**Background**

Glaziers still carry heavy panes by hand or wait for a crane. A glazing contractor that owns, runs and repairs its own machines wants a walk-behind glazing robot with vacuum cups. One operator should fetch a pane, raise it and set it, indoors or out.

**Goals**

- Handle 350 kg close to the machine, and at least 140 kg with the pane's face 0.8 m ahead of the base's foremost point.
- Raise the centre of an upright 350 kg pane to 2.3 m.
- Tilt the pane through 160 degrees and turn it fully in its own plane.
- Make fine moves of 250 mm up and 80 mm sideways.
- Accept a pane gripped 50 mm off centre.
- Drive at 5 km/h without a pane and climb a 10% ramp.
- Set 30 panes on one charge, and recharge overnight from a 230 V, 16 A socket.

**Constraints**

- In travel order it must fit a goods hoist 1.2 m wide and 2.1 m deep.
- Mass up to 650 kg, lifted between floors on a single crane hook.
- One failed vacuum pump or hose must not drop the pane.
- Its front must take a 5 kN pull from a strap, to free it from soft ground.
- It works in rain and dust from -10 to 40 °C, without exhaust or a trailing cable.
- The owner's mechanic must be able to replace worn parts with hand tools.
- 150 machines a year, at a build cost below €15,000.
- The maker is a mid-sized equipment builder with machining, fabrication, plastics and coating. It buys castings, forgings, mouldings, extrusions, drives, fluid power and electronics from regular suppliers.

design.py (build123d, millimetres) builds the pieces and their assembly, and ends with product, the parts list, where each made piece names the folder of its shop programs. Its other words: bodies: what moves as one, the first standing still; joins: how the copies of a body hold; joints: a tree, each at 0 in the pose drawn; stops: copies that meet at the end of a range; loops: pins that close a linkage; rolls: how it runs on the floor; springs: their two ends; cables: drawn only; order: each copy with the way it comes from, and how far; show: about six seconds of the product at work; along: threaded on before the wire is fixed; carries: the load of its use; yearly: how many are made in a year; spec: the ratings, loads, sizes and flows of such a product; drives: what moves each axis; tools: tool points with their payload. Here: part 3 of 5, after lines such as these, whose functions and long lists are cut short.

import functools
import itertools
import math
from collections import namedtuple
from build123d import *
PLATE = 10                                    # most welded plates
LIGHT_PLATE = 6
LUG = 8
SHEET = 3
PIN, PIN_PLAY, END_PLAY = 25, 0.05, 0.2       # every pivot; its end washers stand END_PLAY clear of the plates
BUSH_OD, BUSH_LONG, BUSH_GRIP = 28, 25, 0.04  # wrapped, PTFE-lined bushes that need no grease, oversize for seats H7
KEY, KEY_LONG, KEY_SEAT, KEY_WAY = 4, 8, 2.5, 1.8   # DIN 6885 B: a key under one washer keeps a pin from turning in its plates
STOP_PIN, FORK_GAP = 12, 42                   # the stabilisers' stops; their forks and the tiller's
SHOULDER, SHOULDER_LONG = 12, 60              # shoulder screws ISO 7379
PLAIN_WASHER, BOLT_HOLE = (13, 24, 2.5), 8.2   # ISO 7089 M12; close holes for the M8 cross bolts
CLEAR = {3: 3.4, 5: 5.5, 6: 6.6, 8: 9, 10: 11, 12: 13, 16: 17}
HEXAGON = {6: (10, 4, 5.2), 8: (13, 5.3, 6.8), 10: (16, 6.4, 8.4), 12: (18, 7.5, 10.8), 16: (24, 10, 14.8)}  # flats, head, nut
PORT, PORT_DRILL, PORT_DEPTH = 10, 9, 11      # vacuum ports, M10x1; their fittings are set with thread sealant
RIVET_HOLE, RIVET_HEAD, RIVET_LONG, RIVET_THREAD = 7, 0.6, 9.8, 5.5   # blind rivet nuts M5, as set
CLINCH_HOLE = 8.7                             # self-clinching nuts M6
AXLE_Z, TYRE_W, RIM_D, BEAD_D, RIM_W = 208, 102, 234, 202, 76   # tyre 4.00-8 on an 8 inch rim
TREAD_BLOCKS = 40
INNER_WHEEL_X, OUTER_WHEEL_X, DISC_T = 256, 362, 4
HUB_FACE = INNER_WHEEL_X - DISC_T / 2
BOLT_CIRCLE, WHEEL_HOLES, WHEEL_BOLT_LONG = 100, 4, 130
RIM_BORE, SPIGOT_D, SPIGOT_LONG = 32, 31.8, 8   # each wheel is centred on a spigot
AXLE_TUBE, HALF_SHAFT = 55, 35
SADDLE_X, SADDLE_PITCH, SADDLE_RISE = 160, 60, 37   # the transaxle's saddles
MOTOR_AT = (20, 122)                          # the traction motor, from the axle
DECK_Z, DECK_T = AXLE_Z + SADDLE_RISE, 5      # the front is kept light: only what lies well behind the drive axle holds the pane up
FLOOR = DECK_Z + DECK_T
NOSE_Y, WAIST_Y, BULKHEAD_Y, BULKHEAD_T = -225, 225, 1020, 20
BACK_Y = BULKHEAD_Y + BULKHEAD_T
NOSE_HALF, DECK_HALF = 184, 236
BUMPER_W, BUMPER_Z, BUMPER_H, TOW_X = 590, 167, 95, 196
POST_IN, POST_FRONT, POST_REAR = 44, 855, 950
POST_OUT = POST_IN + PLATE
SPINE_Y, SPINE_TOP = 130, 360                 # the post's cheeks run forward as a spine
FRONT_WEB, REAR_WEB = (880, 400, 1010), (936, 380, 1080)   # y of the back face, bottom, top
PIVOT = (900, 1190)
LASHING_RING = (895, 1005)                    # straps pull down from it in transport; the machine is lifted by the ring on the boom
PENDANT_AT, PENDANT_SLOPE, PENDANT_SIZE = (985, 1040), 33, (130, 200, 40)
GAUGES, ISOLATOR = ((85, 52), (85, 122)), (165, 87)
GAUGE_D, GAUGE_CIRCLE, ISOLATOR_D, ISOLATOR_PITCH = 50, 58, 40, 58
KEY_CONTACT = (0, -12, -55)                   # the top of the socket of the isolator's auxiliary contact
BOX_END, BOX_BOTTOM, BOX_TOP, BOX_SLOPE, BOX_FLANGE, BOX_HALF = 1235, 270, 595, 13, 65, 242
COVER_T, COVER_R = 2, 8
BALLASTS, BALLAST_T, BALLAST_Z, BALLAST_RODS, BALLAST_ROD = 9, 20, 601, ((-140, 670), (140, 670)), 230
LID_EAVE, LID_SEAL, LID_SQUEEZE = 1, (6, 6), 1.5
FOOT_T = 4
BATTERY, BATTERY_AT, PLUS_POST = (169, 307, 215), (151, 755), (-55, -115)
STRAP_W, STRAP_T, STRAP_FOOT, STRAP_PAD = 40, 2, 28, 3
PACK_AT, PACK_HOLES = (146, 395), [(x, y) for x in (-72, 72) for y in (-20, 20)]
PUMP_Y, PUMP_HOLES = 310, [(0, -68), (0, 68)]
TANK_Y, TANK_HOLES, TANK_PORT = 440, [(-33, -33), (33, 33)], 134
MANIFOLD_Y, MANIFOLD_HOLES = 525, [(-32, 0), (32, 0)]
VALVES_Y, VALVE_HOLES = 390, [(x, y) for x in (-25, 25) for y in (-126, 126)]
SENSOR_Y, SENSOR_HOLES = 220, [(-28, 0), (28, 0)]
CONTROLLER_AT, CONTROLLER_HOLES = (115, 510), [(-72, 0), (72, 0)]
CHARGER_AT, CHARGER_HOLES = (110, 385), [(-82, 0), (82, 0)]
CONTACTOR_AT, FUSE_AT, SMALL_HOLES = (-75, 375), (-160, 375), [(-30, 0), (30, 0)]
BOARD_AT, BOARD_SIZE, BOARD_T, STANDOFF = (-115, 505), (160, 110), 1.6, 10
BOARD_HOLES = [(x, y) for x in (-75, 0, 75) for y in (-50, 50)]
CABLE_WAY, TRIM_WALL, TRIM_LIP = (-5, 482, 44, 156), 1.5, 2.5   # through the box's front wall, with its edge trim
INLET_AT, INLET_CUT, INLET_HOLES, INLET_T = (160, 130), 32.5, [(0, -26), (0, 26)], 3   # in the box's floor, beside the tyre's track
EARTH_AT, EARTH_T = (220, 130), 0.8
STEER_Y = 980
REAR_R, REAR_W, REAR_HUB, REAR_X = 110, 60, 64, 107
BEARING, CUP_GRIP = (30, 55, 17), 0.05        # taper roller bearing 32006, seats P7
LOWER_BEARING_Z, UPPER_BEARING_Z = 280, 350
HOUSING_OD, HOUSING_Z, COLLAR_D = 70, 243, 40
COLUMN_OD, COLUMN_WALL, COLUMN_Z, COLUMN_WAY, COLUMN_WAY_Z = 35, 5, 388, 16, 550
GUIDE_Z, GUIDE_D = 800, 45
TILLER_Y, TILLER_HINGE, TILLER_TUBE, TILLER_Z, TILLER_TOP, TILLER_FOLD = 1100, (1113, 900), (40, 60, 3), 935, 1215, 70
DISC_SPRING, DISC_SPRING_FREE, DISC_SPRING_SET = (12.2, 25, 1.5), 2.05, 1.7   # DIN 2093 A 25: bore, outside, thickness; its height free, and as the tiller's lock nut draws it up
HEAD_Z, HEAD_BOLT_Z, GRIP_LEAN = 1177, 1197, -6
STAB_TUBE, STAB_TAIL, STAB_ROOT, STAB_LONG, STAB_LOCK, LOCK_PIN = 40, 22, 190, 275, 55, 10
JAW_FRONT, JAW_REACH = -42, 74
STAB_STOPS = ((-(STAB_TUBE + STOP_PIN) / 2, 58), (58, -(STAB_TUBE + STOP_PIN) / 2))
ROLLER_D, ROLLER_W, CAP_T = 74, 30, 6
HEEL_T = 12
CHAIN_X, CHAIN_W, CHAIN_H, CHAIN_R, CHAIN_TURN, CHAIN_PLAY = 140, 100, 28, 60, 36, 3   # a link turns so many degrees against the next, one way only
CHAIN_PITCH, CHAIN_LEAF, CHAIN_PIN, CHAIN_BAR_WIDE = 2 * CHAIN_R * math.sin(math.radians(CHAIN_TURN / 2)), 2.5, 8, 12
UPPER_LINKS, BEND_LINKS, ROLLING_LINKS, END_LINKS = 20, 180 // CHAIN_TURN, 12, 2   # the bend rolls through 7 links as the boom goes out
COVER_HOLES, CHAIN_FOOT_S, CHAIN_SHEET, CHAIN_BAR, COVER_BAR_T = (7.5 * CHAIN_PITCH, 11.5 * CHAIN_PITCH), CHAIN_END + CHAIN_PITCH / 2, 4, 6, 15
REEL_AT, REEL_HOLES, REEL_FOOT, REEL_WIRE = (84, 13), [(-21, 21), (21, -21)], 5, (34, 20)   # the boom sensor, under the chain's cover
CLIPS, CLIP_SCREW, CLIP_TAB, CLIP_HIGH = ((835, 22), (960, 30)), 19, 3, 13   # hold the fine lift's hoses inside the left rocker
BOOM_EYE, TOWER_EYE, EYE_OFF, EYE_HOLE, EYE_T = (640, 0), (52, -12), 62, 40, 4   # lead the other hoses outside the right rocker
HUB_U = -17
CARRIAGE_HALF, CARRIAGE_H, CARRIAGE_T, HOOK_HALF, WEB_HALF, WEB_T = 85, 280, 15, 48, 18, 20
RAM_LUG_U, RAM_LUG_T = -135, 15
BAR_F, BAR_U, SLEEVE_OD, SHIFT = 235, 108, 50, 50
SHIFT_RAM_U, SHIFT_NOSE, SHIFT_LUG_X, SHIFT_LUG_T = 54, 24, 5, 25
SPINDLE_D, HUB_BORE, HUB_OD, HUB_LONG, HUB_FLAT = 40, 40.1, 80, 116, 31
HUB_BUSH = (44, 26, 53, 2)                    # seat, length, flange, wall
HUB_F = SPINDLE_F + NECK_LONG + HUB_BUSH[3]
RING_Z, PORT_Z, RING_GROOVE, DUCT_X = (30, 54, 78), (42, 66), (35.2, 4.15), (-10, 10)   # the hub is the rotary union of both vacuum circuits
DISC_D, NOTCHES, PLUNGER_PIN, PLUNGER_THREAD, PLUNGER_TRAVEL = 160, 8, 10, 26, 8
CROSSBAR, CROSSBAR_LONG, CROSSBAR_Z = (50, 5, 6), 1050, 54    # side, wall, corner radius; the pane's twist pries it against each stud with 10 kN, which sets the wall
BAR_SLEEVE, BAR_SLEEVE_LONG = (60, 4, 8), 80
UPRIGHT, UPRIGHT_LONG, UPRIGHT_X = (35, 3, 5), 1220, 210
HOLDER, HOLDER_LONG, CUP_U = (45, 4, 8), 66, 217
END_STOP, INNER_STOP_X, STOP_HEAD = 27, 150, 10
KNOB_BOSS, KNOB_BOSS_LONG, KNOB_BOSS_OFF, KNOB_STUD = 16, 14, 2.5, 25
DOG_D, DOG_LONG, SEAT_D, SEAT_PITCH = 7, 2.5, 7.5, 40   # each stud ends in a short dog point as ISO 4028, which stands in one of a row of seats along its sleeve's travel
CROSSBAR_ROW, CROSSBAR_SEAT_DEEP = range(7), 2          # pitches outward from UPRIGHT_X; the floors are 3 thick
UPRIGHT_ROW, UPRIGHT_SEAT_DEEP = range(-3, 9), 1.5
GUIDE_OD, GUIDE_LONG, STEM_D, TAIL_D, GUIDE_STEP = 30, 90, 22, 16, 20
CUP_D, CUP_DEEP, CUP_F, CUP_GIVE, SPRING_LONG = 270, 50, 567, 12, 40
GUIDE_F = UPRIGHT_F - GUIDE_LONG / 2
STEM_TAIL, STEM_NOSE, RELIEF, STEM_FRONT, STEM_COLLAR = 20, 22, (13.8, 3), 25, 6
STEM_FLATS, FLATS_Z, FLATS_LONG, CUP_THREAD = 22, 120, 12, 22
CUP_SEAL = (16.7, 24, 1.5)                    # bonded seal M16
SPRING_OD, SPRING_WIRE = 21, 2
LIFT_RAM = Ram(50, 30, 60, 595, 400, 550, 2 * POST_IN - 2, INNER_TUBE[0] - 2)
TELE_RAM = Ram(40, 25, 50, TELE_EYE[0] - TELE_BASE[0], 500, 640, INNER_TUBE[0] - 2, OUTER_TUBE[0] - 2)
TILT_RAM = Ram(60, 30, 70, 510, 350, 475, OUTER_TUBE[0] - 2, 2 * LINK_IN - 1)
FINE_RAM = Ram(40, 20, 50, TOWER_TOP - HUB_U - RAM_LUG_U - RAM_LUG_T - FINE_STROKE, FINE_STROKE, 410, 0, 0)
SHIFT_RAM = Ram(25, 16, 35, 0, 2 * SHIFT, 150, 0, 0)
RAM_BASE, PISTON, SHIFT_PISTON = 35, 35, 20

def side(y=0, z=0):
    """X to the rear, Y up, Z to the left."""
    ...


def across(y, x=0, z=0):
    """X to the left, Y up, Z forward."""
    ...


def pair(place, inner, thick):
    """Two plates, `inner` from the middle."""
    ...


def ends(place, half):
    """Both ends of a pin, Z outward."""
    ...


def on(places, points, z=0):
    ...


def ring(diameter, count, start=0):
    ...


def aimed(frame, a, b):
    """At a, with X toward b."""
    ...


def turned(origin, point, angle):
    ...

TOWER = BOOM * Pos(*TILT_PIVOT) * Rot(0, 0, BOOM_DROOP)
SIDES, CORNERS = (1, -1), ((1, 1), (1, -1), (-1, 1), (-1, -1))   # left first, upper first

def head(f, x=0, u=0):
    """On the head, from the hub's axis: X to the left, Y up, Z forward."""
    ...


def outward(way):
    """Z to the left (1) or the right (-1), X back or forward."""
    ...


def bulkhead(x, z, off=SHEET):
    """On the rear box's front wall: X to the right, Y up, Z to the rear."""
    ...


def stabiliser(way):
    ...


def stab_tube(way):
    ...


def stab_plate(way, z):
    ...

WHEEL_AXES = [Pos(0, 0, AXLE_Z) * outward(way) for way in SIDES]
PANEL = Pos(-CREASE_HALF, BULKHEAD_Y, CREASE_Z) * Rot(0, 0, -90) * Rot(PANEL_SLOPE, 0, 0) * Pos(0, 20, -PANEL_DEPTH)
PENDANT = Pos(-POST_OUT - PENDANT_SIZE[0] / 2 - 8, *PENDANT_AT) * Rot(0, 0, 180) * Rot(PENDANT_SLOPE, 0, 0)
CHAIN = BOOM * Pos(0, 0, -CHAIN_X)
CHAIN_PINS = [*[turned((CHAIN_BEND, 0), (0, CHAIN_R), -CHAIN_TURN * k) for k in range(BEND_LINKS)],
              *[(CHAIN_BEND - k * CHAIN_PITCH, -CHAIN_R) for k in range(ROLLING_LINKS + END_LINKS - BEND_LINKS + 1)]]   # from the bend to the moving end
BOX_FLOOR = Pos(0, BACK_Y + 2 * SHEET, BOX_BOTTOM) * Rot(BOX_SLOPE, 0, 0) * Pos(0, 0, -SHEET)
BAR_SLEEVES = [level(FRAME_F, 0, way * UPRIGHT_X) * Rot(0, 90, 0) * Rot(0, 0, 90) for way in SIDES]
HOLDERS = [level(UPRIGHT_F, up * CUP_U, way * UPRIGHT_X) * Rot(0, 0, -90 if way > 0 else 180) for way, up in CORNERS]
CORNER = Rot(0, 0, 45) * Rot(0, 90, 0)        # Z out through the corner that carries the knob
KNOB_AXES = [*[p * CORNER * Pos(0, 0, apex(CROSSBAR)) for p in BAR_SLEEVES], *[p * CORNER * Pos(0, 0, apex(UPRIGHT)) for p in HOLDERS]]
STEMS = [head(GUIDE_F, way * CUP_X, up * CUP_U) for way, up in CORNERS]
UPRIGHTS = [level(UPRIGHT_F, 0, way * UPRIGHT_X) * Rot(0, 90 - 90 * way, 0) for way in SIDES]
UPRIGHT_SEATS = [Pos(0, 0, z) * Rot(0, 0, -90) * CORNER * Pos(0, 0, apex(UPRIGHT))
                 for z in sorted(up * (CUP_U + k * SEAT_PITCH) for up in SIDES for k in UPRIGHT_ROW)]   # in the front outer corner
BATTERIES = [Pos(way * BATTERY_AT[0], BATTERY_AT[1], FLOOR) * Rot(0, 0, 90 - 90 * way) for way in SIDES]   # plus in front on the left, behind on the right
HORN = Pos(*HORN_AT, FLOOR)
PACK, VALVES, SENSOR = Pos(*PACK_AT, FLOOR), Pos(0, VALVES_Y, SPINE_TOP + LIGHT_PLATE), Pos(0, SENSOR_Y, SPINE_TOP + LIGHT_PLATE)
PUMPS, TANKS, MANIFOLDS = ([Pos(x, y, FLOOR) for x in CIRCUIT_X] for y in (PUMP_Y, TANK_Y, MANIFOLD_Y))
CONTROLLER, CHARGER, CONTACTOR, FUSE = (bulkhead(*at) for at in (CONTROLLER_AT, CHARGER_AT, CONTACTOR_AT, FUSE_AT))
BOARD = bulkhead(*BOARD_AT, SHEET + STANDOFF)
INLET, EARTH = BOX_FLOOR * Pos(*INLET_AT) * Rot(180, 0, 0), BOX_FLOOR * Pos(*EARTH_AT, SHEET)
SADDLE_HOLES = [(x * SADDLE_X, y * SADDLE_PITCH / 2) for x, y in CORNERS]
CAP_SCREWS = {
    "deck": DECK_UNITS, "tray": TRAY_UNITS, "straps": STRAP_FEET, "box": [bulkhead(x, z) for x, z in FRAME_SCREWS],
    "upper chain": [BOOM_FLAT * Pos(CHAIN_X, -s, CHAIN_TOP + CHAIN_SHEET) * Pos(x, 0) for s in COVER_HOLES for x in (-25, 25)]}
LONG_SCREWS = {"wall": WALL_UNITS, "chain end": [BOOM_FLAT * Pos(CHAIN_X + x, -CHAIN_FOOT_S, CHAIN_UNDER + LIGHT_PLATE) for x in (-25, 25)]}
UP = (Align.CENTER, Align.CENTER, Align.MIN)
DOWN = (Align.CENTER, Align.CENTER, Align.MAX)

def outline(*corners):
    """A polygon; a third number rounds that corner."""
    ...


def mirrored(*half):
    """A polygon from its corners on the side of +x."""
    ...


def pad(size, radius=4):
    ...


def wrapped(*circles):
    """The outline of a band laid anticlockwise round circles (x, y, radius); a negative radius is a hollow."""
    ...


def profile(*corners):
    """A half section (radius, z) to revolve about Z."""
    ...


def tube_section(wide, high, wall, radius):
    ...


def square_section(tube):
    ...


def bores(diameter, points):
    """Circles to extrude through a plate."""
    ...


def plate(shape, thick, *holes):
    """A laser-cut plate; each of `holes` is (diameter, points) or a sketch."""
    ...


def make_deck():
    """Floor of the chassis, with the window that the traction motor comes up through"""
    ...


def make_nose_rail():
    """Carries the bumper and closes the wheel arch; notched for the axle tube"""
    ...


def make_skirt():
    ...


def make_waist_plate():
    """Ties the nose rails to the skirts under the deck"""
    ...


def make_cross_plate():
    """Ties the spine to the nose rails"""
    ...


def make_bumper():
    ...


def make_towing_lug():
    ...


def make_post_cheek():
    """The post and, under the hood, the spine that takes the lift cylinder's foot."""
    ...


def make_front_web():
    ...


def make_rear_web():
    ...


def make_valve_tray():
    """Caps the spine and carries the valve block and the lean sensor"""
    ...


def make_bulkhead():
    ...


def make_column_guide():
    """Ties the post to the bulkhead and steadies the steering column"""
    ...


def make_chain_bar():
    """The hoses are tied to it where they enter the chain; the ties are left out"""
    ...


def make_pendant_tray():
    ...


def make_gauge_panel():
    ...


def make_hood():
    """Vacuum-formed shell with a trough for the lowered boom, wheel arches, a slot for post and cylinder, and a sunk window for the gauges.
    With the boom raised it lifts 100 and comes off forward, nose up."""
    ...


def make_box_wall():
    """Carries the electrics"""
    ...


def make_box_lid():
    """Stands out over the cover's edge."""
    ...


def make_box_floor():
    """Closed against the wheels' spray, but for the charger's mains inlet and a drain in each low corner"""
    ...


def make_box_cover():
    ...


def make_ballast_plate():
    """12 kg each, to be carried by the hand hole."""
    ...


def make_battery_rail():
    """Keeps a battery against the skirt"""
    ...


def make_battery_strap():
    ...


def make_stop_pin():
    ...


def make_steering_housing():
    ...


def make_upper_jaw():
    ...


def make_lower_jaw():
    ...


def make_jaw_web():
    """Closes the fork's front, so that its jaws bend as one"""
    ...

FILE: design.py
def make_upright():
    with BuildPart() as bar:
        extrude(square_section(UPRIGHT), amount=UPRIGHT_LONG / 2, both=True)
        extrude(Plane.XZ * bores(6, [(0, up * (UPRIGHT_LONG / 2 - END_STOP)) for up in SIDES]), amount=UPRIGHT[0], both=True, mode=Mode.SUBTRACT)
        with Locations(*UPRIGHT_SEATS):
            Cylinder(SEAT_D / 2, 2 * UPRIGHT_SEAT_DEEP, mode=Mode.SUBTRACT)
    return bar.part


def sleeve(tube, long):
    """Of tube with its inner seam scarfed, 1 clear of the bar all round. The knob presses on a corner, which wedges the bar into the opposite one."""
    with BuildPart() as part:
        extrude(square_section(tube), amount=long / 2, both=True)
        with Locations(CORNER):
            Cylinder(KNOB_BOSS / 2, tube[0], align=UP, mode=Mode.SUBTRACT)
    return part.part


def make_crossbar_sleeve():
    return sleeve(BAR_SLEEVE, BAR_SLEEVE_LONG)


def make_holder_sleeve():
    return sleeve(HOLDER, HOLDER_LONG)


def make_knob_boss():
    return plate(bores(KNOB_BOSS, [(0, 0)]), KNOB_BOSS_LONG, (10, [(0, 0)]))


def make_stem_guide():
    """The spring lies on the step in its bore."""
    r, bore, tail = GUIDE_OD / 2, STEM_D / 2, TAIL_D / 2 + 0.25
    with BuildPart() as guide:
        revolve(profile((tail, 0), (r - 1, 0), (r, 1), (r, GUIDE_LONG - 1), (r - 1, GUIDE_LONG), (bore + 0.5, GUIDE_LONG), (bore, GUIDE_LONG - 0.5), (bore, GUIDE_STEP), (tail, GUIDE_STEP)), Axis.Z)
    return guide.part


def make_cup_stem():
    """Hollow for the vacuum; M16x1.5 at both ends, and two flats to hold it when a cup is changed."""
    r, tail, collar = STEM_D / 2 - 0.05, TAIL_D / 2, GUIDE_LONG + CUP_GIVE
    step, seat = GUIDE_STEP + SPRING_LONG, CUP_F - CUP_DEEP - CUP_SEAL[2] - GUIDE_F
    end = seat + STEM_NOSE
    with BuildPart() as stem:
        revolve(profile((PORT / 2, -STEM_TAIL), (tail - 1, -STEM_TAIL), (tail, 1 - STEM_TAIL), (tail, step), (r - 0.5, step), (r, step + 0.5), (r, collar), (14, collar), (14, collar + STEM_COLLAR),
                        (STEM_FRONT / 2, collar + STEM_COLLAR), (STEM_FRONT / 2, seat), (RELIEF[0] / 2, seat), (RELIEF[0] / 2, seat + RELIEF[1]), (tail, seat + RELIEF[1]), (tail, end - 1), (tail - 1, end),
                        (PORT_DRILL / 2, end), (PORT_DRILL / 2, PORT_DEPTH - STEM_TAIL), (PORT / 2, PORT_DEPTH - STEM_TAIL)), Axis.Z)
        with Locations(*[(way * (STEM_FLATS / 2 + 5), 0, FLATS_Z) for way in SIDES]):
            Box(10, STEM_FRONT, FLATS_LONG, mode=Mode.SUBTRACT)
    return stem.part


def make_cup_spring():
    """A coil spring, drawn as the sleeve that its coils fill"""
    with BuildPart() as spring:
        Cylinder(SPRING_OD / 2, SPRING_LONG, align=UP)
        Hole(SPRING_OD / 2 - SPRING_WIRE)
    return spring.part


def make_logic_board():
    """Valve and vacuum logic"""
    w, h = BOARD_SIZE
    return plate(mirrored((w / 2, -h / 2), (w / 2, h / 2)), BOARD_T, (3.2, BOARD_HOLES))


# ======================================================================== Bought: wheels and transaxle
def make_tyre():
    """A plain middle rib and two ribs of blocks between staggered shoulder lugs."""
    r, half, bead, seat = AXLE_Z, TYRE_W / 2, BEAD_D / 2, RIM_W / 2
    grooves = [p for z in (7, 21) for p in ((r - z * z / 220, z - 2), (r - 8, z - 1.5), (r - 8, z + 1.5), (r - (z + 4) ** 2 / 220, z + 2))]
    skin = [*grooves, (r - 7, half - 7, 6), (r - 24, half - 1), (r - 27, half - 3), (r - 55, half, 60), (RIM_D / 2 + 10, half - 5), (RIM_D / 2 + 8, half - 7), (RIM_D / 2 + 1, seat + 2), (RIM_D / 2, seat),
            (bead, seat), (bead, seat - 10), (r - 55, half - 9, 40), (r - 17, half - 16, 12)]
    with BuildPart() as tyre:
        revolve(profile(*skin, *[(c[0], -c[1], *c[2:]) for c in reversed(skin)]), Axis.Z)
        with Locations(*[Rot(0, 0, 360 * (k + (way < 0) / 2) / TREAD_BLOCKS) * Rot(90 - 90 * way, 0, 0) for k in range(TREAD_BLOCKS) for way in SIDES]):
            add(tread_gap(), mode=Mode.SUBTRACT)
    return tyre.part


def tread_gap():
    r, half = AXLE_Z, TYRE_W / 2
    with BuildPart() as gap:
        extrude(profile((r + 2, 26), (r - 9, 26), (r - 14, half - 10), (r - 26, half - 4), (r - 26, half + 2), (r + 2, half + 2)), amount=6, both=True)
        extrude(profile((r + 2, 7), (r - 6, 7), (r - 7, 27), (r + 2, 27)), amount=1.5, both=True)
    return gap.part


def make_rim():
    """Pressed steel, with a drop well, a flat disc and the valve."""
    r, bead, seat, well, t = RIM_D / 2, BEAD_D / 2, RIM_W / 2, BEAD_D / 2 - 11, DISC_T / 2
    half = [(well + 3, 13), (bead, 20), (bead, seat), (r, seat), (r, seat + 5, 2), (bead - 3, seat + 3, 4), (bead - 3, 22, 3), (well, 15, 3), (well, t + 4), (well - 12, t + 4), (well - 20, t), (RIM_BORE / 2, t)]
    with BuildPart() as rim:
        revolve(profile(*half, *[(c[0], -c[1], *c[2:]) for c in reversed(half)]), Axis.Z)
        revolve(profile((27, t), (29, t - 1.2), (32, t - 1.2), (34, t)), Axis.Z, mode=Mode.SUBTRACT)   # the ring pressed round its centre
        extrude(bores(CLEAR[12], ring(BOLT_CIRCLE, WHEEL_HOLES)), amount=DISC_T, both=True, mode=Mode.SUBTRACT)
        with Locations(Rot(0, 0, -45) * Pos(well + 2, 0, 14) * Rot(0, -35, 0)):
            Cylinder(4, 30, align=UP)
    return rim.part


def make_transaxle_case():
    """Axle tubes with saddles, two-stage gearbox with differential, motor and brake"""
    tube = INNER_WHEEL_X - 20
    with BuildPart() as case:
        extrude(Plane.YZ * bores(AXLE_TUBE, [(0, 0)]), amount=tube, both=True)
        for x, long, grow in ((55, 60, 0), (80, 10, 6)):
            extrude(Plane.YZ.offset(x) * wrapped((0, 0, 72 + grow), (*MOTOR_AT, 58 + grow)), amount=long)
        for x, long, diameter in ((55, -140, 114), (-85, -40, 92)):
            extrude(Plane.YZ.offset(x) * bores(diameter, [MOTOR_AT]), amount=long)
        with Locations(*[(way * SADDLE_X, 0, SADDLE_RISE) for way in SIDES]):
            Box(34, SADDLE_PITCH + 26, 16, align=DOWN)
            Box(34, 30, 25, align=DOWN)
        extrude(Plane.XY.offset(SADDLE_RISE) * bores(8, SADDLE_HOLES), amount=-16, mode=Mode.SUBTRACT)
        for way in SIDES:
            with Locations(outward(way) * Pos(0, 0, 120)):
                Cylinder(HALF_SHAFT / 2 + 0.05, tube, align=UP, mode=Mode.SUBTRACT)
                with Locations((0, 0, 0), (0, 0, tube - 125)):
                    Cylinder(HALF_SHAFT / 2 + 4.05, 10, align=UP, mode=Mode.SUBTRACT)
    return case.part


def make_half_shaft():
    """With its hub: four M12 holes on a circle of 100"""
    face, r, spigot = HUB_FACE, HALF_SHAFT / 2, HUB_FACE + DISC_T + SPIGOT_LONG - 2
    with BuildPart() as shaft:
        revolve(profile((0, 120.1), (r + 4, 120.1), (r + 4, 129.9), (r, 129.9), (r, face - 17.5, 4), (63, face - 17.5), (63, face), (SPIGOT_D / 2, face), (SPIGOT_D / 2, spigot), (0, spigot)), Axis.Z)
        extrude(Plane.XY.offset(face) * bores(12, ring(BOLT_CIRCLE, WHEEL_HOLES)), amount=-18, mode=Mode.SUBTRACT)
    return shaft.part


def make_rear_tyre():
    with BuildPart() as tyre:
        revolve(profile((72, -REAR_W / 2 + 3), (REAR_R, -REAR_W / 2, 14), (REAR_R, REAR_W / 2, 14), (72, REAR_W / 2 - 3)), Axis.Z)
    return tyre.part


def make_rear_rim():
    """With its ball bearings as part of the hub"""
    half = [(72, REAR_W / 2 - 3), (68, REAR_W / 2 - 3), (62, 8), (26, 8), (26, REAR_HUB / 2), (PIN / 2, REAR_HUB / 2)]
    with BuildPart() as rim:
        revolve(profile(*half, *[(r, -z) for r, z in reversed(half)]), Axis.Z)
    return rim.part


def make_bearing_cup():
    with BuildPart() as cup:
        revolve(profile((22.1, 0), (BEARING[1] / 2, 0, 1), (BEARING[1] / 2, 13), (25.8, 13)), Axis.Z)
    return cup.part


def make_bearing_cone():
    """With its rollers and cage as one ring"""
    with BuildPart() as cone:
        revolve(profile((BEARING[0] / 2, 0), (18, 0), (22.5, 1.6), (25.7, 12.8), (21, BEARING[2]), (BEARING[0] / 2, BEARING[2], 1)), Axis.Z)
    return cone.part


def tube_ring(bore, outside, long):
    with BuildPart() as part:
        Cylinder(outside / 2, long, align=UP)
        Hole(bore / 2)
    return part.part


def make_stem_seal():
    with BuildPart() as seal:
        revolve(profile((COLLAR_D / 2, 4), (COLLAR_D / 2 + 2, 0), (BEARING[1] / 2, 0), (BEARING[1] / 2, 7), (BEARING[1] / 2 - 2, 7), (BEARING[1] / 2 - 2, 2), (COLLAR_D / 2 + 3, 2), (COLLAR_D / 2 + 2, 6), (COLLAR_D / 2, 6)), Axis.Z)
    return seal.part


def make_stem_nut():
    with BuildPart() as nut:
        add(tube_ring(BEARING[0], 45, 9))
        with PolarLocations(22.5, 4):
            Box(4, 5, 20, mode=Mode.SUBTRACT)
    return nut.part


# ======================================================================== Bought: tiller head, pendant, instruments
def make_tiller_head():
    """Its socket slips over the tiller."""
    with BuildPart() as housing:
        extrude(Plane.YZ * outline((-38, 0), (38, 0), (40, 45, 20), (72, 110, 30), (45, 190, 30), (48, 250), (-22, 250, 6), (-52, 190, 60), (-66, 70, 30), (-38, 42)), amount=34, both=True)
        fillet(housing.edges().filter_by(lambda e: abs(abs(e.center().X) - 34) < 0.01 and e.center().Z > 100 and e.center().Z < 249), 5)
        with Locations((25 + 10, 0, 0), (-25 - 10, 0, 0)):
            Box(20, 100, 42, align=UP, mode=Mode.SUBTRACT)
        extrude(pad((TILLER_TUBE[0] + 0.2, TILLER_TUBE[1] + 0.2)), amount=TILLER_TOP - HEAD_Z, mode=Mode.SUBTRACT)
        extrude(Plane.YZ * bores(BOLT_HOLE, [(0, HEAD_BOLT_Z - HEAD_Z)]), amount=40, both=True, mode=Mode.SUBTRACT)
        with Locations(Pos(0, -58, 135) * Rot(-6.7, 0, 0)):
            Box(46, 6, 60)   # the lid over its terminals
    return housing.part


def make_belly_button():
    with BuildPart() as button:
        extrude(Plane.YZ * outline((-16, 250), (48, 250), (47, 232), (66, 232, 6), (52, 276, 26), (-10, 274, 14)), amount=33, both=True)
        fillet(button.edges().filter_by(lambda e: abs(abs(e.center().X) - 33) < 0.01 and e.center().Z > 252), 5)
    return button.part


def make_throttle():
    """A butterfly on each side of the head, round the grip."""
    with BuildPart() as wing:
        extrude(wrapped((0, -26, 10), (0, 0, 23), (6, 30, 9), (-4, 0, 21)), amount=11, both=True)
        fillet(wing.edges().filter_by(lambda e: abs(abs(e.center().Z) - 11) < 0.01), 3)
        Hole(15)
    return wing.part


def make_grip():
    """One loop, from the throttle's axis round to the foot of the housing."""
    with BuildPart() as grip:
        with BuildLine(Plane.XZ) as path:
            FilletPolyline((34, 0), (190, 0), (190, -85), (105, -140), (34, -140), radius=42)
        with BuildSketch(Plane.YZ.offset(34)):
            Circle(15)
        sweep(path=path.wire())
    return grip.part


def make_pendant():
    w, long, h = PENDANT_SIZE
    with BuildPart() as case:
        extrude(Plane.XZ.offset(-SHEET) * mirrored((w / 2, 0, 10), (w / 2, h, 10)), amount=-long)
        with Locations((0, long / 2, h)):
            Box(w - 30, long - 40, 2, mode=Mode.SUBTRACT)   # the membrane keys
    return case.part


def make_stop_button():
    with BuildPart() as button:
        revolve(profile((0, 0), (12, 0), (12, 12), (19, 14), (19, 26, 6), (0, 28)), Axis.Z)
    return button.part


def make_gauge():
    with BuildPart() as gauge:
        revolve(profile((0, -40), (5, -40), (5, -28), (GAUGE_D / 2, -28), (GAUGE_D / 2, 0), (33, 0), (33, 2), (GAUGE_D / 2, 2), (GAUGE_D / 2, 6), (22, 6), (22, 3), (0, 3)), Axis.Z)
        extrude(bores(CLEAR[3], ring(GAUGE_CIRCLE, 3, 60)), amount=2, mode=Mode.SUBTRACT)
        with Locations(Rot(0, 0, 40) * Pos(0, 6, 3)):
            Box(2, 26, 1, align=UP)   # pointer
    return gauge.part


def make_isolator():
    with BuildPart() as switch:
        Cylinder(ISOLATOR_D / 2, 45, align=DOWN)
        Cylinder(37, FOOT_T, align=UP)
        Cylinder(14, 16, align=UP)
        Box(8, 42, 36, align=UP)
        with Locations(*[(0, k * ISOLATOR_PITCH / 2, FOOT_T) for k in SIDES]):
            CounterBoreHole(CLEAR[5] / 2, 5, FOOT_T - COVER_T)
        with Locations((-10, 0, -45), (10, 0, -45)):
            Cylinder(4, 16, align=DOWN)   # M8 terminals
        with Locations(KEY_CONTACT):
            Box(10, 7, 10, align=UP)
    return switch.part


# ======================================================================== Bought: units under the covers
def foot(wide, long, holes):
    return plate(pad((wide, long)), FOOT_T, (CLEAR[6], holes))


def make_battery_pad():
    """The strap squeezes it by a fifth."""
    return plate(pad((STRAP_W, BATTERY[1] - 20)), STRAP_PAD)


def make_column_grommet():
    r = COLUMN_OD / 2 - COLUMN_WALL
    with BuildPart() as grommet:
        revolve(profile((4, -2), (r - 2, -2), (r - 2, -8), (r, -8), (r, 0), (r + 3, 0), (r + 2, 2), (4, 2)), Axis.Z)
    return grommet.part


def make_edge_trim():
    """Lines the cable way in the box's wall."""
    wide, long = CABLE_WAY[2:]
    with BuildPart() as trim:
        for grow, z, thick in ((0, -SHEET, SHEET), (TRIM_LIP, 0, TRIM_WALL)):
            with BuildSketch(Plane.XY.offset(z)):
                SlotOverall(long + 2 * grow, wide + 2 * grow, rotation=90)
                SlotOverall(long - 2 * TRIM_WALL, wide - 2 * TRIM_WALL, rotation=90, mode=Mode.SUBTRACT)
            extrude(amount=thick)
    return trim.part


def make_lid_seal():
    """Stuck under the lid; the cover presses on its side."""
    half, end, start, wide = BOX_HALF + RIVET_HEAD + LID_SQUEEZE, BOX_END - COVER_T + LID_SQUEEZE, BACK_Y + BOX_FLANGE, LID_SEAL[0]
    return plate(mirrored((half, start), (half, end, COVER_R + LID_SQUEEZE)), LID_SEAL[1], mirrored((half - wide, BACK_Y), (half - wide, end - wide, COVER_R + LID_SQUEEZE - wide)))

def make_mains_inlet():
    """With its gasket, and its sprung cap shut, as one piece"""
    with BuildPart() as inlet:
        extrude(wrapped((*INLET_HOLES[0], 6), (0, 0, 22), (*INLET_HOLES[1], 6), (0, 0, 22)), amount=INLET_T)
        revolve(profile((0, -24), (INLET_CUT / 2 - 0.25, -24), (INLET_CUT / 2 - 0.25, 0), (18, 0), (18, 16), (20, 16), (20, 22, 3), (0, 22)), Axis.Z)
        extrude(Plane.XZ * bores(8, [(21, 16)]), amount=8, both=True)   # the cap's hinge
        with Locations((-7, 3, -24), (7, 3, -24), (0, 7, -24)):
            Box(0.8, 6.3, 16)   # tabs
        with Locations(*[(*at, INLET_T) for at in INLET_HOLES]):
            CounterSinkHole(CLEAR[3] / 2, 3.36, counter_sink_angle=90)
    return inlet.part


def make_earth_stud():
    with BuildPart() as stud:
        revolve(profile((0, 0), (3.75, 0), (3.75, EARTH_T), (3, EARTH_T), (3, 12), (0, 12)), Axis.Z)
    return stud.part


def make_earth_terminal():
    with BuildPart() as terminal:
        extrude(wrapped((0, 0, 6), (-14, 0, 2)), amount=EARTH_T)
        extrude(Plane.YZ.offset(-11) * bores(4.5, [(0, 2.2)]), amount=-11)
        Hole(3.2)
    return terminal.part


def make_boom_sensor():
    """Its wire is hooked on a screw of the left pad plate."""
    with BuildPart() as sensor:
        extrude(pad((56, 56), 6), amount=REEL_FOOT)
        Cylinder(24, 30, align=UP)
        extrude(Plane.YZ * bores(8, [(REEL_WIRE[1], REEL_FOOT + 3)]), amount=REEL_WIRE[0])
        extrude(bores(CLEAR[5], REEL_HOLES), amount=REEL_FOOT, mode=Mode.SUBTRACT)
    return sensor.part


def make_battery():
    w, long, h = BATTERY
    with BuildPart() as battery:
        Box(w, long, h, align=UP)
        chamfer(battery.edges().group_by(Axis.Z)[-1], 3)
        for pole, radius in zip(SIDES, (9.5, 8.5)):   # the plus post is the thicker
            with Locations((PLUS_POST[0], pole * PLUS_POST[1], h)):
                Cylinder(radius, 16, align=UP)
    return battery.part


def make_power_pack():
    """Motor, pump block with relief valve, and tank."""
    with BuildPart() as pack:
        add(foot(164, 64, PACK_HOLES))
        Box(116, 56, 132, align=UP)
        for y, long, diameter in ((28, -125, 112), (-28, 130, 126)):
            extrude(Plane.XZ.offset(-y) * bores(diameter, [(0, 70)]), amount=long)
        with Locations((0, -100, 125)):
            Cylinder(16, 28, align=UP)   # filler
        with Locations((-25, 0, 132), (25, 0, 132), (-15, 125, 120), (15, 125, 120)):
            Cylinder(7, 18, align=UP)   # P and T ports, motor terminals
    return pack.part


def make_valve_block():
    """An inlet section and five 4/3 sections, each with two coils and two ports."""
    with BuildPart() as block:
        add(foot(70, 272, VALVE_HOLES))
        Box(70, 230, 70, align=UP)
        for k in range(-2, 3):
            extrude(Plane.YZ * bores(34, [(42 * k, 38)]), amount=85, both=True)
        with Locations(*[(x, 42 * k, 70) for k in range(-2, 3) for x in (-16, 16)]):
            Cylinder(7, 16, align=UP)
    return block.part


def make_vacuum_pump():
    with BuildPart() as pump:
        add(foot(60, 156, PUMP_HOLES))
        extrude(Plane.XZ.offset(-10) * bores(58, [(0, 31)]), amount=66)
        with Locations((0, 33, 0)):
            Box(62, 46, 100, align=UP)
        with Locations((0, 33, 100)):
            Cylinder(5, 14, align=UP)
    return pump.part


def make_vacuum_tank():
    with BuildPart() as tank:
        add(foot(82, 82, TANK_HOLES))
        revolve(profile((0, 0), (38, 0), (38, 120, 20), (5, 120), (5, TANK_PORT), (0, TANK_PORT)), Axis.Z)
    return tank.part


def make_vacuum_manifold():
    """Filter, check valve, release valve and vacuum switch of one circuit."""
    with BuildPart() as manifold:
        add(foot(82, 60, MANIFOLD_HOLES))
        Box(46, 60, 60, align=UP)
        with Locations((0, 0, 60)):
            Cylinder(13, 45, align=UP)
        with Locations(*[(17 * x, 23 * y, 60) for x, y in CORNERS]):
            Cylinder(4, 14, align=UP)
    return manifold.part


def boxed_unit(wide, long, high, holes):
    with BuildPart() as unit:
        add(foot(2 * holes[1][0] + 16, long, holes))
        Box(wide, long, high, align=UP)
        fillet(unit.edges().group_by(Axis.Z)[-1], 3)
    return unit.part


def make_lean_sensor():
    return boxed_unit(40, 36, 22, SENSOR_HOLES)


def make_horn():
    return boxed_unit(44, 56, 45, SMALL_HOLES)


def make_controller():
    return boxed_unit(128, 105, 52, CONTROLLER_HOLES)


def make_charger():
    return boxed_unit(148, 105, 70, CHARGER_HOLES)


def make_contactor():
    return boxed_unit(44, 56, 75, SMALL_HOLES)


def make_main_fuse():
    return boxed_unit(40, 70, 30, SMALL_HOLES)


# ======================================================================== Bought: cylinders and chain
def eye(wide):
    with BuildPart() as part:
        Cylinder(20, wide)
        Hole(PIN / 2)
    return part.part


def barrel(ram, turn, block):
    """Along X from its base pin, with a holding valve `block` from the base and a pipe to the far port; `turn` sets them round the barrel."""
    r, room = ram.tube / 2, PISTON + ram.stroke
    far = RAM_BASE + room - 6 if block < ram.front / 2 else RAM_BASE + 6
    with BuildPart() as part:
        extrude(Plane.YZ.offset(17 if ram.base_eye else 0) * bores(ram.tube, [(0, 0)]), amount=ram.front - (17 if ram.base_eye else 0))
        chamfer(part.edges().filter_by(GeomType.CIRCLE), 2)
        with Locations(Rot(turn, 0, 0)):
            with Locations((block, 0, r + 8)):
                Box(50, 30, 24)
            with Locations((far, 0, r + 5)):
                Cylinder(9, 18)
            with Locations(Pos((block + far) / 2, 0, r + 7) * Rot(0, 90, 0)):
                Cylinder(5, abs(far - block))
        if ram.base_eye:
            add(eye(ram.base_eye))
        else:
            extrude(Plane.YZ * bores(16, [(0, 0)]), amount=-34)
        extrude(Plane.YZ.offset(RAM_BASE) * bores(ram.bore, [(0, 0)]), amount=room, mode=Mode.SUBTRACT)
        extrude(Plane.YZ.offset(RAM_BASE) * bores(ram.rod + 0.1, [(0, 0)]), amount=ram.front, mode=Mode.SUBTRACT)
    return part.part


def rod(ram):
    """Drawn closed."""
    with BuildPart() as part:
        extrude(Plane.YZ.offset(RAM_BASE) * bores(ram.bore - 0.1, [(0, 0)]), amount=PISTON)
        extrude(Plane.YZ.offset(RAM_BASE) * bores(ram.rod, [(0, 0)]), amount=ram.closed - RAM_BASE - (13 if ram.rod_eye else 0))
        if ram.rod_eye:
            with Locations((ram.closed, 0, 0)):
                add(eye(ram.rod_eye))
        else:
            extrude(Plane.YZ.offset(ram.closed) * bores(16, [(0, 0)]), amount=RAM_LUG_T + 21)
    return part.part


def make_lift_barrel():
    return barrel(LIFT_RAM, -90, 480)


def make_lift_rod():
    return rod(LIFT_RAM)


def make_telescope_barrel():
    return barrel(TELE_RAM, 180, 75)


def make_telescope_rod():
    return rod(TELE_RAM)


def make_tilt_barrel():
    return barrel(TILT_RAM, 135, 250)


def make_tilt_rod():
    return rod(TILT_RAM)


def make_fine_lift_barrel():
    return barrel(FINE_RAM, 0, 370)


def make_fine_lift_rod():
    return rod(FINE_RAM)


def make_shift_barrel():
    """Its nose is at x = 0, and its holding valve lies in its base"""
    ram = SHIFT_RAM
    with BuildPart() as part:
        extrude(Plane.YZ * bores(ram.tube, [(0, 0)]), amount=-ram.front)
        extrude(Plane.YZ * bores(SHIFT_NOSE, [(0, 0)]), amount=SHIFT_LUG_T)
        extrude(Plane.YZ.offset(-15) * bores(ram.bore, [(0, 0)]), amount=-SHIFT_PISTON - ram.stroke, mode=Mode.SUBTRACT)
        extrude(Plane.YZ.offset(-20) * bores(ram.rod + 0.1, [(0, 0)]), amount=SHIFT_LUG_T + 20, mode=Mode.SUBTRACT)
    return part.part


def make_shift_rod():
    """Drawn at half stroke"""
    ram, back = SHIFT_RAM, -15 - SHIFT - SHIFT_PISTON
    with BuildPart() as part:
        extrude(Plane.YZ.offset(back) * bores(ram.bore - 0.1, [(0, 0)]), amount=SHIFT_PISTON)
        extrude(Plane.YZ.offset(back) * bores(ram.rod, [(0, 0)]), amount=CARRIAGE_HALF - SHIFT_LUG_X - back)
        extrude(Plane.YZ * bores(10, [(0, 0)]), amount=CARRIAGE_HALF - SHIFT_LUG_X + PLATE + 15)
    return part.part


@functools.cache
def chain_link(outer):
    """Two cheeks and two bars. The inner links' pins lie in the outer links' bores; the stops inside the cheeks are left out"""
    half = CHAIN_W / 2 if outer else CHAIN_W / 2 - CHAIN_LEAF - 0.2
    with BuildPart() as link:
        extrude(Plane.XY.offset(half - CHAIN_LEAF) * wrapped((0, 0, CHAIN_H / 2), (CHAIN_PITCH, 0, CHAIN_H / 2)), amount=CHAIN_LEAF)
        with Locations((0, 0, CHAIN_W / 2), (CHAIN_PITCH, 0, CHAIN_W / 2)):
            Cylinder(CHAIN_PIN / 2 + 0.1 * outer, 2 * CHAIN_LEAF, align=DOWN, mode=Mode.SUBTRACT if outer else Mode.ADD)
        mirror(about=Plane.XY)
        with Locations(*[(CHAIN_PITCH / 2, k * (CHAIN_H - CHAIN_BAR) / 2, 0) for k in SIDES]):
            Box(CHAIN_BAR_WIDE, CHAIN_BAR, 2 * half)
    return link.part


def make_inner_chain_link():
    return chain_link(False)


def make_outer_chain_link():
    return chain_link(True)


def chain(pins, screws, outer_first):
    """A run of links that the bend never reaches, as one piece"""
    with BuildPart() as run:
        for k, (a, b) in enumerate(zip(pins, pins[1:]), outer_first):
            with Locations(aimed(Location(), a, b)):
                add(chain_link(k % 2 == 1))
        with Locations(*[(*pin, k * (CHAIN_W / 2 - CHAIN_LEAF)) for pin in pins[1:-1] for k in SIDES]):
            Cylinder(CHAIN_PIN * 0.75, CHAIN_LEAF)
        with Locations(*[CHAIN.inverse() * place for place in screws]):
            Cylinder(3, 14, align=DOWN, mode=Mode.SUBTRACT)
    return run.part


def make_upper_chain():
    """Round the boom's pivot and along it."""
    wrap = [turned((0, 0), (0, CHAIN_R), CHAIN_TURN * k) for k in (3, 2, 1)]
    return chain(wrap + [(k * CHAIN_PITCH, CHAIN_R) for k in range(UPPER_LINKS + 1)], CAP_SCREWS["upper chain"], True)


def make_chain_end():
    return chain(CHAIN_PINS[ROLLING_LINKS:], LONG_SCREWS["chain end"], False)


# ======================================================================== Bought: cups, knobs and fittings
def make_cup_pad():
    """Lip at z = 0; fine rings keep the pane flat, eight radial grooves join them, and one pair runs on into the port."""
    r, first, groove = CUP_D / 2, 10, (4, 5)
    rings = [p for x in range(14, 102, 6) for p in ((x, -12), (x + 0.6, -13.5), (x + 2.4, -13.5), (x + 3, -12))]
    with BuildPart() as rubber:
        revolve(profile((4.5, -12), *rings, (104, -12), (105, -15), (109, -15), (111, -11), (r - 1, 0), (r, -1.5), (r - 7, -14, 10), (r - 16, -28, 6), (r - 24, -28), (r - 24, -20), (4.5, -20)), Axis.Z)
        with Locations((0, 0, -12)):
            with PolarLocations(56, 8, start_angle=first):
                Box(84, *groove, mode=Mode.SUBTRACT)
            Box(40, *groove, rotation=(0, 0, first - 45), mode=Mode.SUBTRACT)
    return rubber.part


def make_cup_plate():
    r = CUP_D / 2 - 24
    with BuildPart() as back:
        revolve(profile((4.5, -20), (r, -20), (r, -28), (36, -31), (34, -37), (18, -38), (16, -CUP_DEEP), (TAIL_D / 2, -CUP_DEEP), (TAIL_D / 2, CUP_THREAD - CUP_DEEP), (4.5, CUP_THREAD - CUP_DEEP)), Axis.Z)
    return back.part


def make_star_knob():
    """DIN 6336, 50 across; its hub's face at z = 0."""
    with BuildPart() as knob:
        with BuildSketch(Plane.XY.offset(15)) as star:
            Circle(25)
            with PolarLocations(29, 7):
                Circle(8.5, mode=Mode.SUBTRACT)
            fillet(star.vertices(), 2)
        extrude(amount=15)
        Cylinder(9, 15, align=UP)
        Cylinder(5, 18, align=UP, mode=Mode.SUBTRACT)
    return knob.part


def make_knob_stud():
    """Its dog point presses on the floor of a seat in the bar, whose wall takes the pane's weight. A sleeve is set from seat to seat, and each seat bears the rated pane."""
    r, neck = DOG_D / 2, DOG_LONG - KNOB_STUD
    with BuildPart() as stud:
        revolve(profile((0, -KNOB_STUD), (r, -KNOB_STUD), (r, neck), (4, neck), (5, neck + 1), (5, 18), (0, 18)), Axis.Z)
    return stud.part


def make_plunger_body():
    with BuildPart() as body:
        Cylinder(8, PLUNGER_THREAD, align=DOWN)
        extrude(hexagon(19), amount=8)
        Hole(PLUNGER_PIN / 2 + 0.03)
    return body.part


def make_plunger_pin():
    tip, r = -PLUNGER_THREAD - PLUNGER_TRAVEL, PLUNGER_PIN / 2
    with BuildPart() as plunger:
        revolve(profile((0, tip), (r - 0.8, tip), (r, tip + 0.8), (r, 8), (9.5, 8), (9.5, 17), (15.5, 25, 2), (15.5, 35, 4), (0, 37)), Axis.Z)
    return plunger.part


def tube_plug(tube):
    inside = tube[0] - 2 * tube[1]
    with BuildPart() as plug:
        with BuildSketch():
            RectangleRounded(tube[0], tube[0], tube[2])
        extrude(amount=5, taper=10)
        with BuildSketch():
            RectangleRounded(inside + 0.06, inside + 0.06, tube[2] - tube[1])   # over its ribs
            Rectangle(inside - 5, inside - 5, mode=Mode.SUBTRACT)
        extrude(amount=-15)
    return plug.part


def make_crossbar_plug():
    return tube_plug(CROSSBAR)


def make_upright_plug():
    return tube_plug(UPRIGHT)


def make_hose_tail():
    with BuildPart() as tail:
        Cylinder(PORT / 2, 8, align=DOWN)
        extrude(hexagon(13), amount=6)
        Cylinder(4.5, 26, align=UP)
        Hole(3)
    return tail.part


def make_hose_elbow():
    with BuildPart() as elbow:
        Cylinder(PORT / 2, 8, align=DOWN)
        Box(13, 13, 20, align=UP)
        extrude(Plane.YZ * bores(9, [(0, 13)]), amount=26)
        extrude(Plane.YZ * bores(6, [(0, 13)]), amount=26, mode=Mode.SUBTRACT)
        extrude(Plane.XY.offset(-8) * bores(6.4, [(0, 0)]), amount=25, mode=Mode.SUBTRACT)
    return elbow.part


def make_hub_bush():
    seat, long, flange, wall = HUB_BUSH
    seat += BUSH_GRIP
    with BuildPart() as bush:
        revolve(profile((SPINDLE_D / 2, wall - long), (seat / 2, wall - long), (seat / 2, 0), (flange / 2, 0), (flange / 2, wall), (SPINDLE_D / 2, wall, wall)), Axis.Z)   # rounded: it leads the O-rings in
    return bush.part


def make_o_ring():
    with BuildPart() as seal:
        Torus(RING_GROOVE[0] / 2 + 1.4, 1.5)
    return seal.part


def make_lifting_ring():
    """Its ring lies folded down, and is drawn as one with its saddle"""
    with BuildPart() as part:
        extrude(Pos(0, -34, 1) * tube_section(54, 80, 12, 22), amount=12)
        fillet(part.edges().filter_by(Plane.XY), 5)
        extrude(Plane.YZ * mirrored((19, 0), (10, 18, 8)), amount=11, both=True)
    return part.part


def make_hose_clip():
    """Rubber-lined, for two hoses side by side."""
    with BuildPart() as clip:
        with BuildSketch(Plane.YZ):
            with Locations((0, CLIP_HIGH / 2)):
                SlotOverall(23, CLIP_HIGH)
            Rectangle(CLIP_SCREW + 7, CLIP_TAB, align=(Align.MIN, Align.MIN))
            with Locations((0, CLIP_HIGH / 2)):
                SlotOverall(19, 9.4, mode=Mode.SUBTRACT)
        extrude(amount=8, both=True)
        extrude(bores(CLEAR[5], [(0, CLIP_SCREW)]), amount=CLIP_TAB, mode=Mode.SUBTRACT)
    return clip.part


def make_hose_grommet():
    r, lip = EYE_HOLE / 2, 1.5
    with BuildPart() as grommet:
        revolve(profile((r - 4, -2.5, 2), (r + lip, -2.5, 1), (r + lip, 0), (r, 0), (r, EYE_T), (r + lip, EYE_T), (r + lip, EYE_T + 2.5, 1), (r - 4, EYE_T + 2.5, 2)), Axis.Z)
    return grommet.part


def make_pin_key():
    with BuildPart() as key:
        Box(KEY, KEY, KEY_LONG, align=DOWN)
    return key.part


def make_lock_pin():
    long = FORK_GAP + 2 * LUG + 8
    with BuildPart() as part:
        revolve(profile((0, -long), (LOCK_PIN / 2 - 1, -long), (LOCK_PIN / 2, 1 - long), (LOCK_PIN / 2, 0), (7, 0), (7, 12), (0, 12)), Axis.Z)
        with Locations(Pos(12, 0, 7)):
            Torus(13, 1.2)
    return part.part


# ======================================================================== Standard fasteners
def hexagon(flats):
    with BuildSketch() as sketch:
        RegularPolygon(flats / 2, 6, major_radius=False)
    return sketch.sketch


def screw(d, long, head, socket=0):
    """A shank to -z under a head given as (radius, z) corners."""
    top = head[-1][1]
    with BuildPart() as part:
        revolve(profile((0, -long), (d / 2 - 0.6, -long), (d / 2, 0.6 - long), *head, (0, top)), Axis.Z)
        if socket:
            extrude(Plane.XY.offset(top) * hexagon(socket), amount=-0.6 * socket, mode=Mode.SUBTRACT)
    return part.part


def cap_screw(d, long):
    r, key = {5: (4.25, 4), 6: (5, 5), 8: (6.5, 6), 10: (8, 8)}[d]
    return screw(d, long, [(d / 2, 0), (r, 0), (r, 0.9 * d), (0.9 * r, d)], key)


def button_screw(d, long):
    r, high, key = {3: (2.8, 2.4, 2), 5: (4.75, 2.75, 3)}[d]
    return screw(d, long, [(d / 2, 0), (r, 0), (r, 0.15 * high), (0.85 * r, 0.55 * high), (0.5 * r, high)], key)


def sunk_screw(d, long):
    return screw(d, long, [(d / 2, -0.62 * d), (1.12 * d, 0)], 0.62 * d)


def hex_bolt(d, long):
    with BuildPart() as part:
        revolve(profile((0, -long), (d / 2 - 0.6, -long), (d / 2, 0.6 - long), (d / 2, 0), (0, 0)), Axis.Z)
        extrude(hexagon(HEXAGON[d][0]), amount=HEXAGON[d][1])
    return part.part


def nut(d, high=None, collar=True):
    flats, high = HEXAGON[d][0], high or HEXAGON[d][2]
    with BuildPart() as part:
        extrude(hexagon(flats), amount=high)
        if collar:
            Cylinder(0.46 * flats, high + 0.3 * d, align=UP)   # the nylon insert
        Hole(d / 2)
    return part.part


def threaded_rod(d, long):
    with BuildPart() as part:
        Cylinder(d / 2, long, align=DOWN)
    return part.part


def make_shoulder_screw():
    r = SHOULDER / 2 - 0.02
    return screw(10, SHOULDER_LONG + 16, [(5, -SHOULDER_LONG), (r, -SHOULDER_LONG), (r, 0), (9, 0), (9, 8), (8, 9)], 6)


def make_disc_spring():
    """As it sits, pressed from DISC_SPRING_FREE to DISC_SPRING_SET; its rim stands on z = 0."""
    bore, outside, thick = DISC_SPRING
    with BuildPart() as spring:
        revolve(profile((outside / 2, 0), (outside / 2, thick), (bore / 2, DISC_SPRING_SET), (bore / 2, DISC_SPRING_SET - thick)), Axis.Z)
    return spring.part


def make_rivet_nut():
    """Drawn without the collar that setting folds behind the sheet"""
    r, neck = RIVET_HOLE / 2, RIVET_THREAD - RIVET_LONG
    with BuildPart() as part:
        revolve(profile((2.8, RIVET_HEAD), (3.95, RIVET_HEAD), (3.95, 0), (r, 0), (r, 0.4 - RIVET_LONG), (r - 0.4, -RIVET_LONG), (2.5, -RIVET_LONG), (2.5, neck), (2.8, neck)), Axis.Z)
    return part.part


def make_clinch_nut():
    with BuildPart() as part:
        revolve(profile((3, -0.9), (CLINCH_HOLE / 2, -0.9), (CLINCH_HOLE / 2, 0), (5.5, 0), (5.5, 4), (3, 4)), Axis.Z)
    return part.part


def make_standoff():
    with BuildPart() as part:
        extrude(hexagon(5.5), amount=STANDOFF)
        Cylinder(1.5, 6, align=DOWN)
        with Locations((0, 0, STANDOFF)):
            Cylinder(1.5, 7, align=DOWN, mode=Mode.SUBTRACT)
    return part.part


# ======================================================================== Assembly
def placed(piece, places):
    return [place * piece for place in places]


WHEELS = [axis * Pos(0, 0, x) * Rot(turn, 0, 0) for axis in WHEEL_AXES for x, turn in ((INNER_WHEEL_X, 180), (OUTER_WHEEL_X, 0))]   # each valve looks away from its twin
BEARINGS = [Pos(0, STEER_Y, LOWER_BEARING_Z + BEARING[2]) * Rot(180, 0, 0), Pos(0, STEER_Y, UPPER_BEARING_Z)]
TILLER_HEAD = Pos(0, TILLER_Y, HEAD_Z)
STOP_PINS = [stabiliser(way) * Pos(way * x, y) for way in SIDES for x, y in STAB_STOPS]
LOCK_PINS = [stabiliser(way) * Pos(0, STAB_LOCK, FORK_GAP / 2 + LUG) * Rot(0, 0, 90 - 90 * way) for way in SIDES]
JAW_WEBS = [stabiliser(1) * Pos(0, JAW_FRONT + LUG) * Rot(90, 0, 0), stabiliser(-1) * Pos(0, JAW_FRONT) * Rot(0, 0, 180) * Rot(90, 0, 0)]
ROLLERS = [stab_tube(way) * Pos(0, 0, STAB_LONG + CAP_T + 0.5) for way in SIDES]
HEAD_SIDE = TOWER * Pos(0, HUB_U)
HUB_BUSHES = [head(HUB_F) * Rot(180, 0, 0), head(HUB_F + HUB_LONG)]
HUB_FRONT = HUB_F + HUB_LONG + HUB_BUSH[3] + END_PLAY
CUPS = [stem * Pos(0, 0, CUP_F - GUIDE_F) for stem in STEMS]
KNOBS = [axis * Pos(0, 0, KNOB_STUD - deep) for axis, deep in zip(KNOB_AXES, [CROSSBAR_SEAT_DEEP] * len(BAR_SLEEVES) + [UPRIGHT_SEAT_DEEP] * len(HOLDERS))]
UPRIGHT_ENDS = [end for upright in UPRIGHTS for end in ends(upright, UPRIGHT_LONG / 2)]
STOP_BUTTON = PENDANT * Pos(35, SHEET + PENDANT_SIZE[1], PENDANT_SIZE[2] / 2) * Rot(-90, 0, 0)

if __name__ == "__main__":
    assembly = Compound(children=[
        Pos(0, 0, DECK_Z) * make_deck(),  # Deck-1
        *placed(make_nose_rail(), pair(side(), NOSE_HALF, LIGHT_PLATE)),  # Nose rail
        *placed(make_skirt(), pair(side(), DECK_HALF, LIGHT_PLATE)),  # Skirt
        across(WAIST_Y + LIGHT_PLATE) * make_waist_plate(),  # Waist plate-1
        across(SPINE_Y) * make_cross_plate(),  # Cross plate-1
        across(NOSE_Y, 0, BUMPER_Z) * make_bumper(),  # Bumper-1
        *placed(make_towing_lug(), pair(side(NOSE_Y - PLATE, BUMPER_Z + BUMPER_H / 2), TOW_X - PLATE / 2, PLATE)),  # Towing lug
        *placed(make_post_cheek(), pair(side(), POST_IN, PLATE)),  # Post cheek
        *placed(make_battery_rail(), pair(side(BATTERY_AT[1], FLOOR), POST_OUT, HEEL_T)),  # Battery rail
        across(FRONT_WEB[0]) * make_front_web(),  # Front web-1
        across(REAR_WEB[0]) * make_rear_web(),  # Rear web-1
        Pos(0, 0, SPINE_TOP) * make_valve_tray(),  # Valve tray-1
        across(BACK_Y) * make_bulkhead(),  # Bulkhead-1
        Pos(0, 0, GUIDE_Z) * make_column_guide(),  # Column guide-1
        across(PIVOT[0] + 31, 0, PIVOT[1] - 25) * make_chain_bar(),  # Chain bar-1
        side(*LASHING_RING) * Rot(0, 180, 0) * Pos(0, 0, POST_OUT) * make_lifting_ring(),  # Lashing ring-1
        PENDANT * make_pendant_tray(),  # Pendant tray-1
        PANEL * Pos(0, 0, -SHEET) * make_gauge_panel(),  # Gauge panel-1
        Pos(0, STEER_Y) * make_steering_housing(),  # Steering housing-1
        *placed(make_upper_jaw(), [stab_plate(way, FORK_GAP / 2) for way in SIDES]),  # Upper jaw
        *placed(make_lower_jaw(), [stab_plate(way, -FORK_GAP / 2 - LUG) for way in SIDES]),  # Lower jaw
        *placed(make_jaw_web(), JAW_WEBS),  # Jaw web
        *placed(make_stop_pin(), STOP_PINS),  # Stop pin
        make_hood(),  # Hood-1
        make_box_wall(),  # Box wall-1
        Pos(0, 0, BOX_TOP) * make_box_lid(),  # Box lid-1
        BOX_FLOOR * make_box_floor(),  # Box floor-1
        make_box_cover(),  # Box cover-1
        Pos(0, 0, BOX_TOP - LID_SEAL[1]) * make_lid_seal(),  # Lid seal-1
        bulkhead(*CABLE_WAY[:2]) * make_edge_trim(),  # Edge trim-1
        INLET * make_mains_inlet(),  # Mains inlet-1
        EARTH * make_earth_stud(),  # Earth stud-1
        EARTH * Pos(0, 0, EARTH_T) * make_earth_terminal(),  # Earth terminal-1
        EARTH * Pos(0, 0, 2 * EARTH_T) * nut(6),  # Earth lock nut-1
        *placed(make_ballast_plate(), [across(BACK_Y + BALLAST_T * (k + 1)) for k in range(BALLASTS)]),  # Ballast plate
        *placed(threaded_rod(16, BALLAST_ROD), [bulkhead(x, z, BALLAST_ROD - BULKHEAD_T) for x, z in BALLAST_RODS]),  # Ballast rod, thread lock
        *placed(make_battery(), BATTERIES),  # Battery
        *placed(make_battery_pad(), on(BATTERIES, [(0, 0)], BATTERY[2])),  # Battery pad
        *placed(make_battery_strap(), BATTERIES),  # Battery strap
        PACK * make_power_pack(),  # Power pack-1
        VALVES * make_valve_block(),  # Valve block-1
        SENSOR * make_lean_sensor(),  # Lean sensor-1
        HORN * make_horn(),  # Horn-1
        *placed(make_vacuum_pump(), PUMPS),  # Vacuum pump
        *placed(make_vacuum_tank(), TANKS),  # Vacuum tank
        *placed(make_vacuum_manifold(), MANIFOLDS),  # Vacuum manifold
        CONTROLLER * make_controller(),  # Traction controller-1
        CHARGER * make_charger(),  # Charger-1
        CONTACTOR * make_contactor(),  # Contactor-1
        FUSE * make_main_fuse(),  # Main fuse-1
        BOARD * make_logic_board(),  # Logic board-1
        *placed(make_standoff(), on([BOARD], BOARD_HOLES, -STANDOFF)),  # Standoff
        *placed(make_gauge(), on([PANEL], GAUGES)),  # Vacuum gauge
        PANEL * Pos(*ISOLATOR, RIVET_HEAD) * make_isolator(),  # Isolator-1
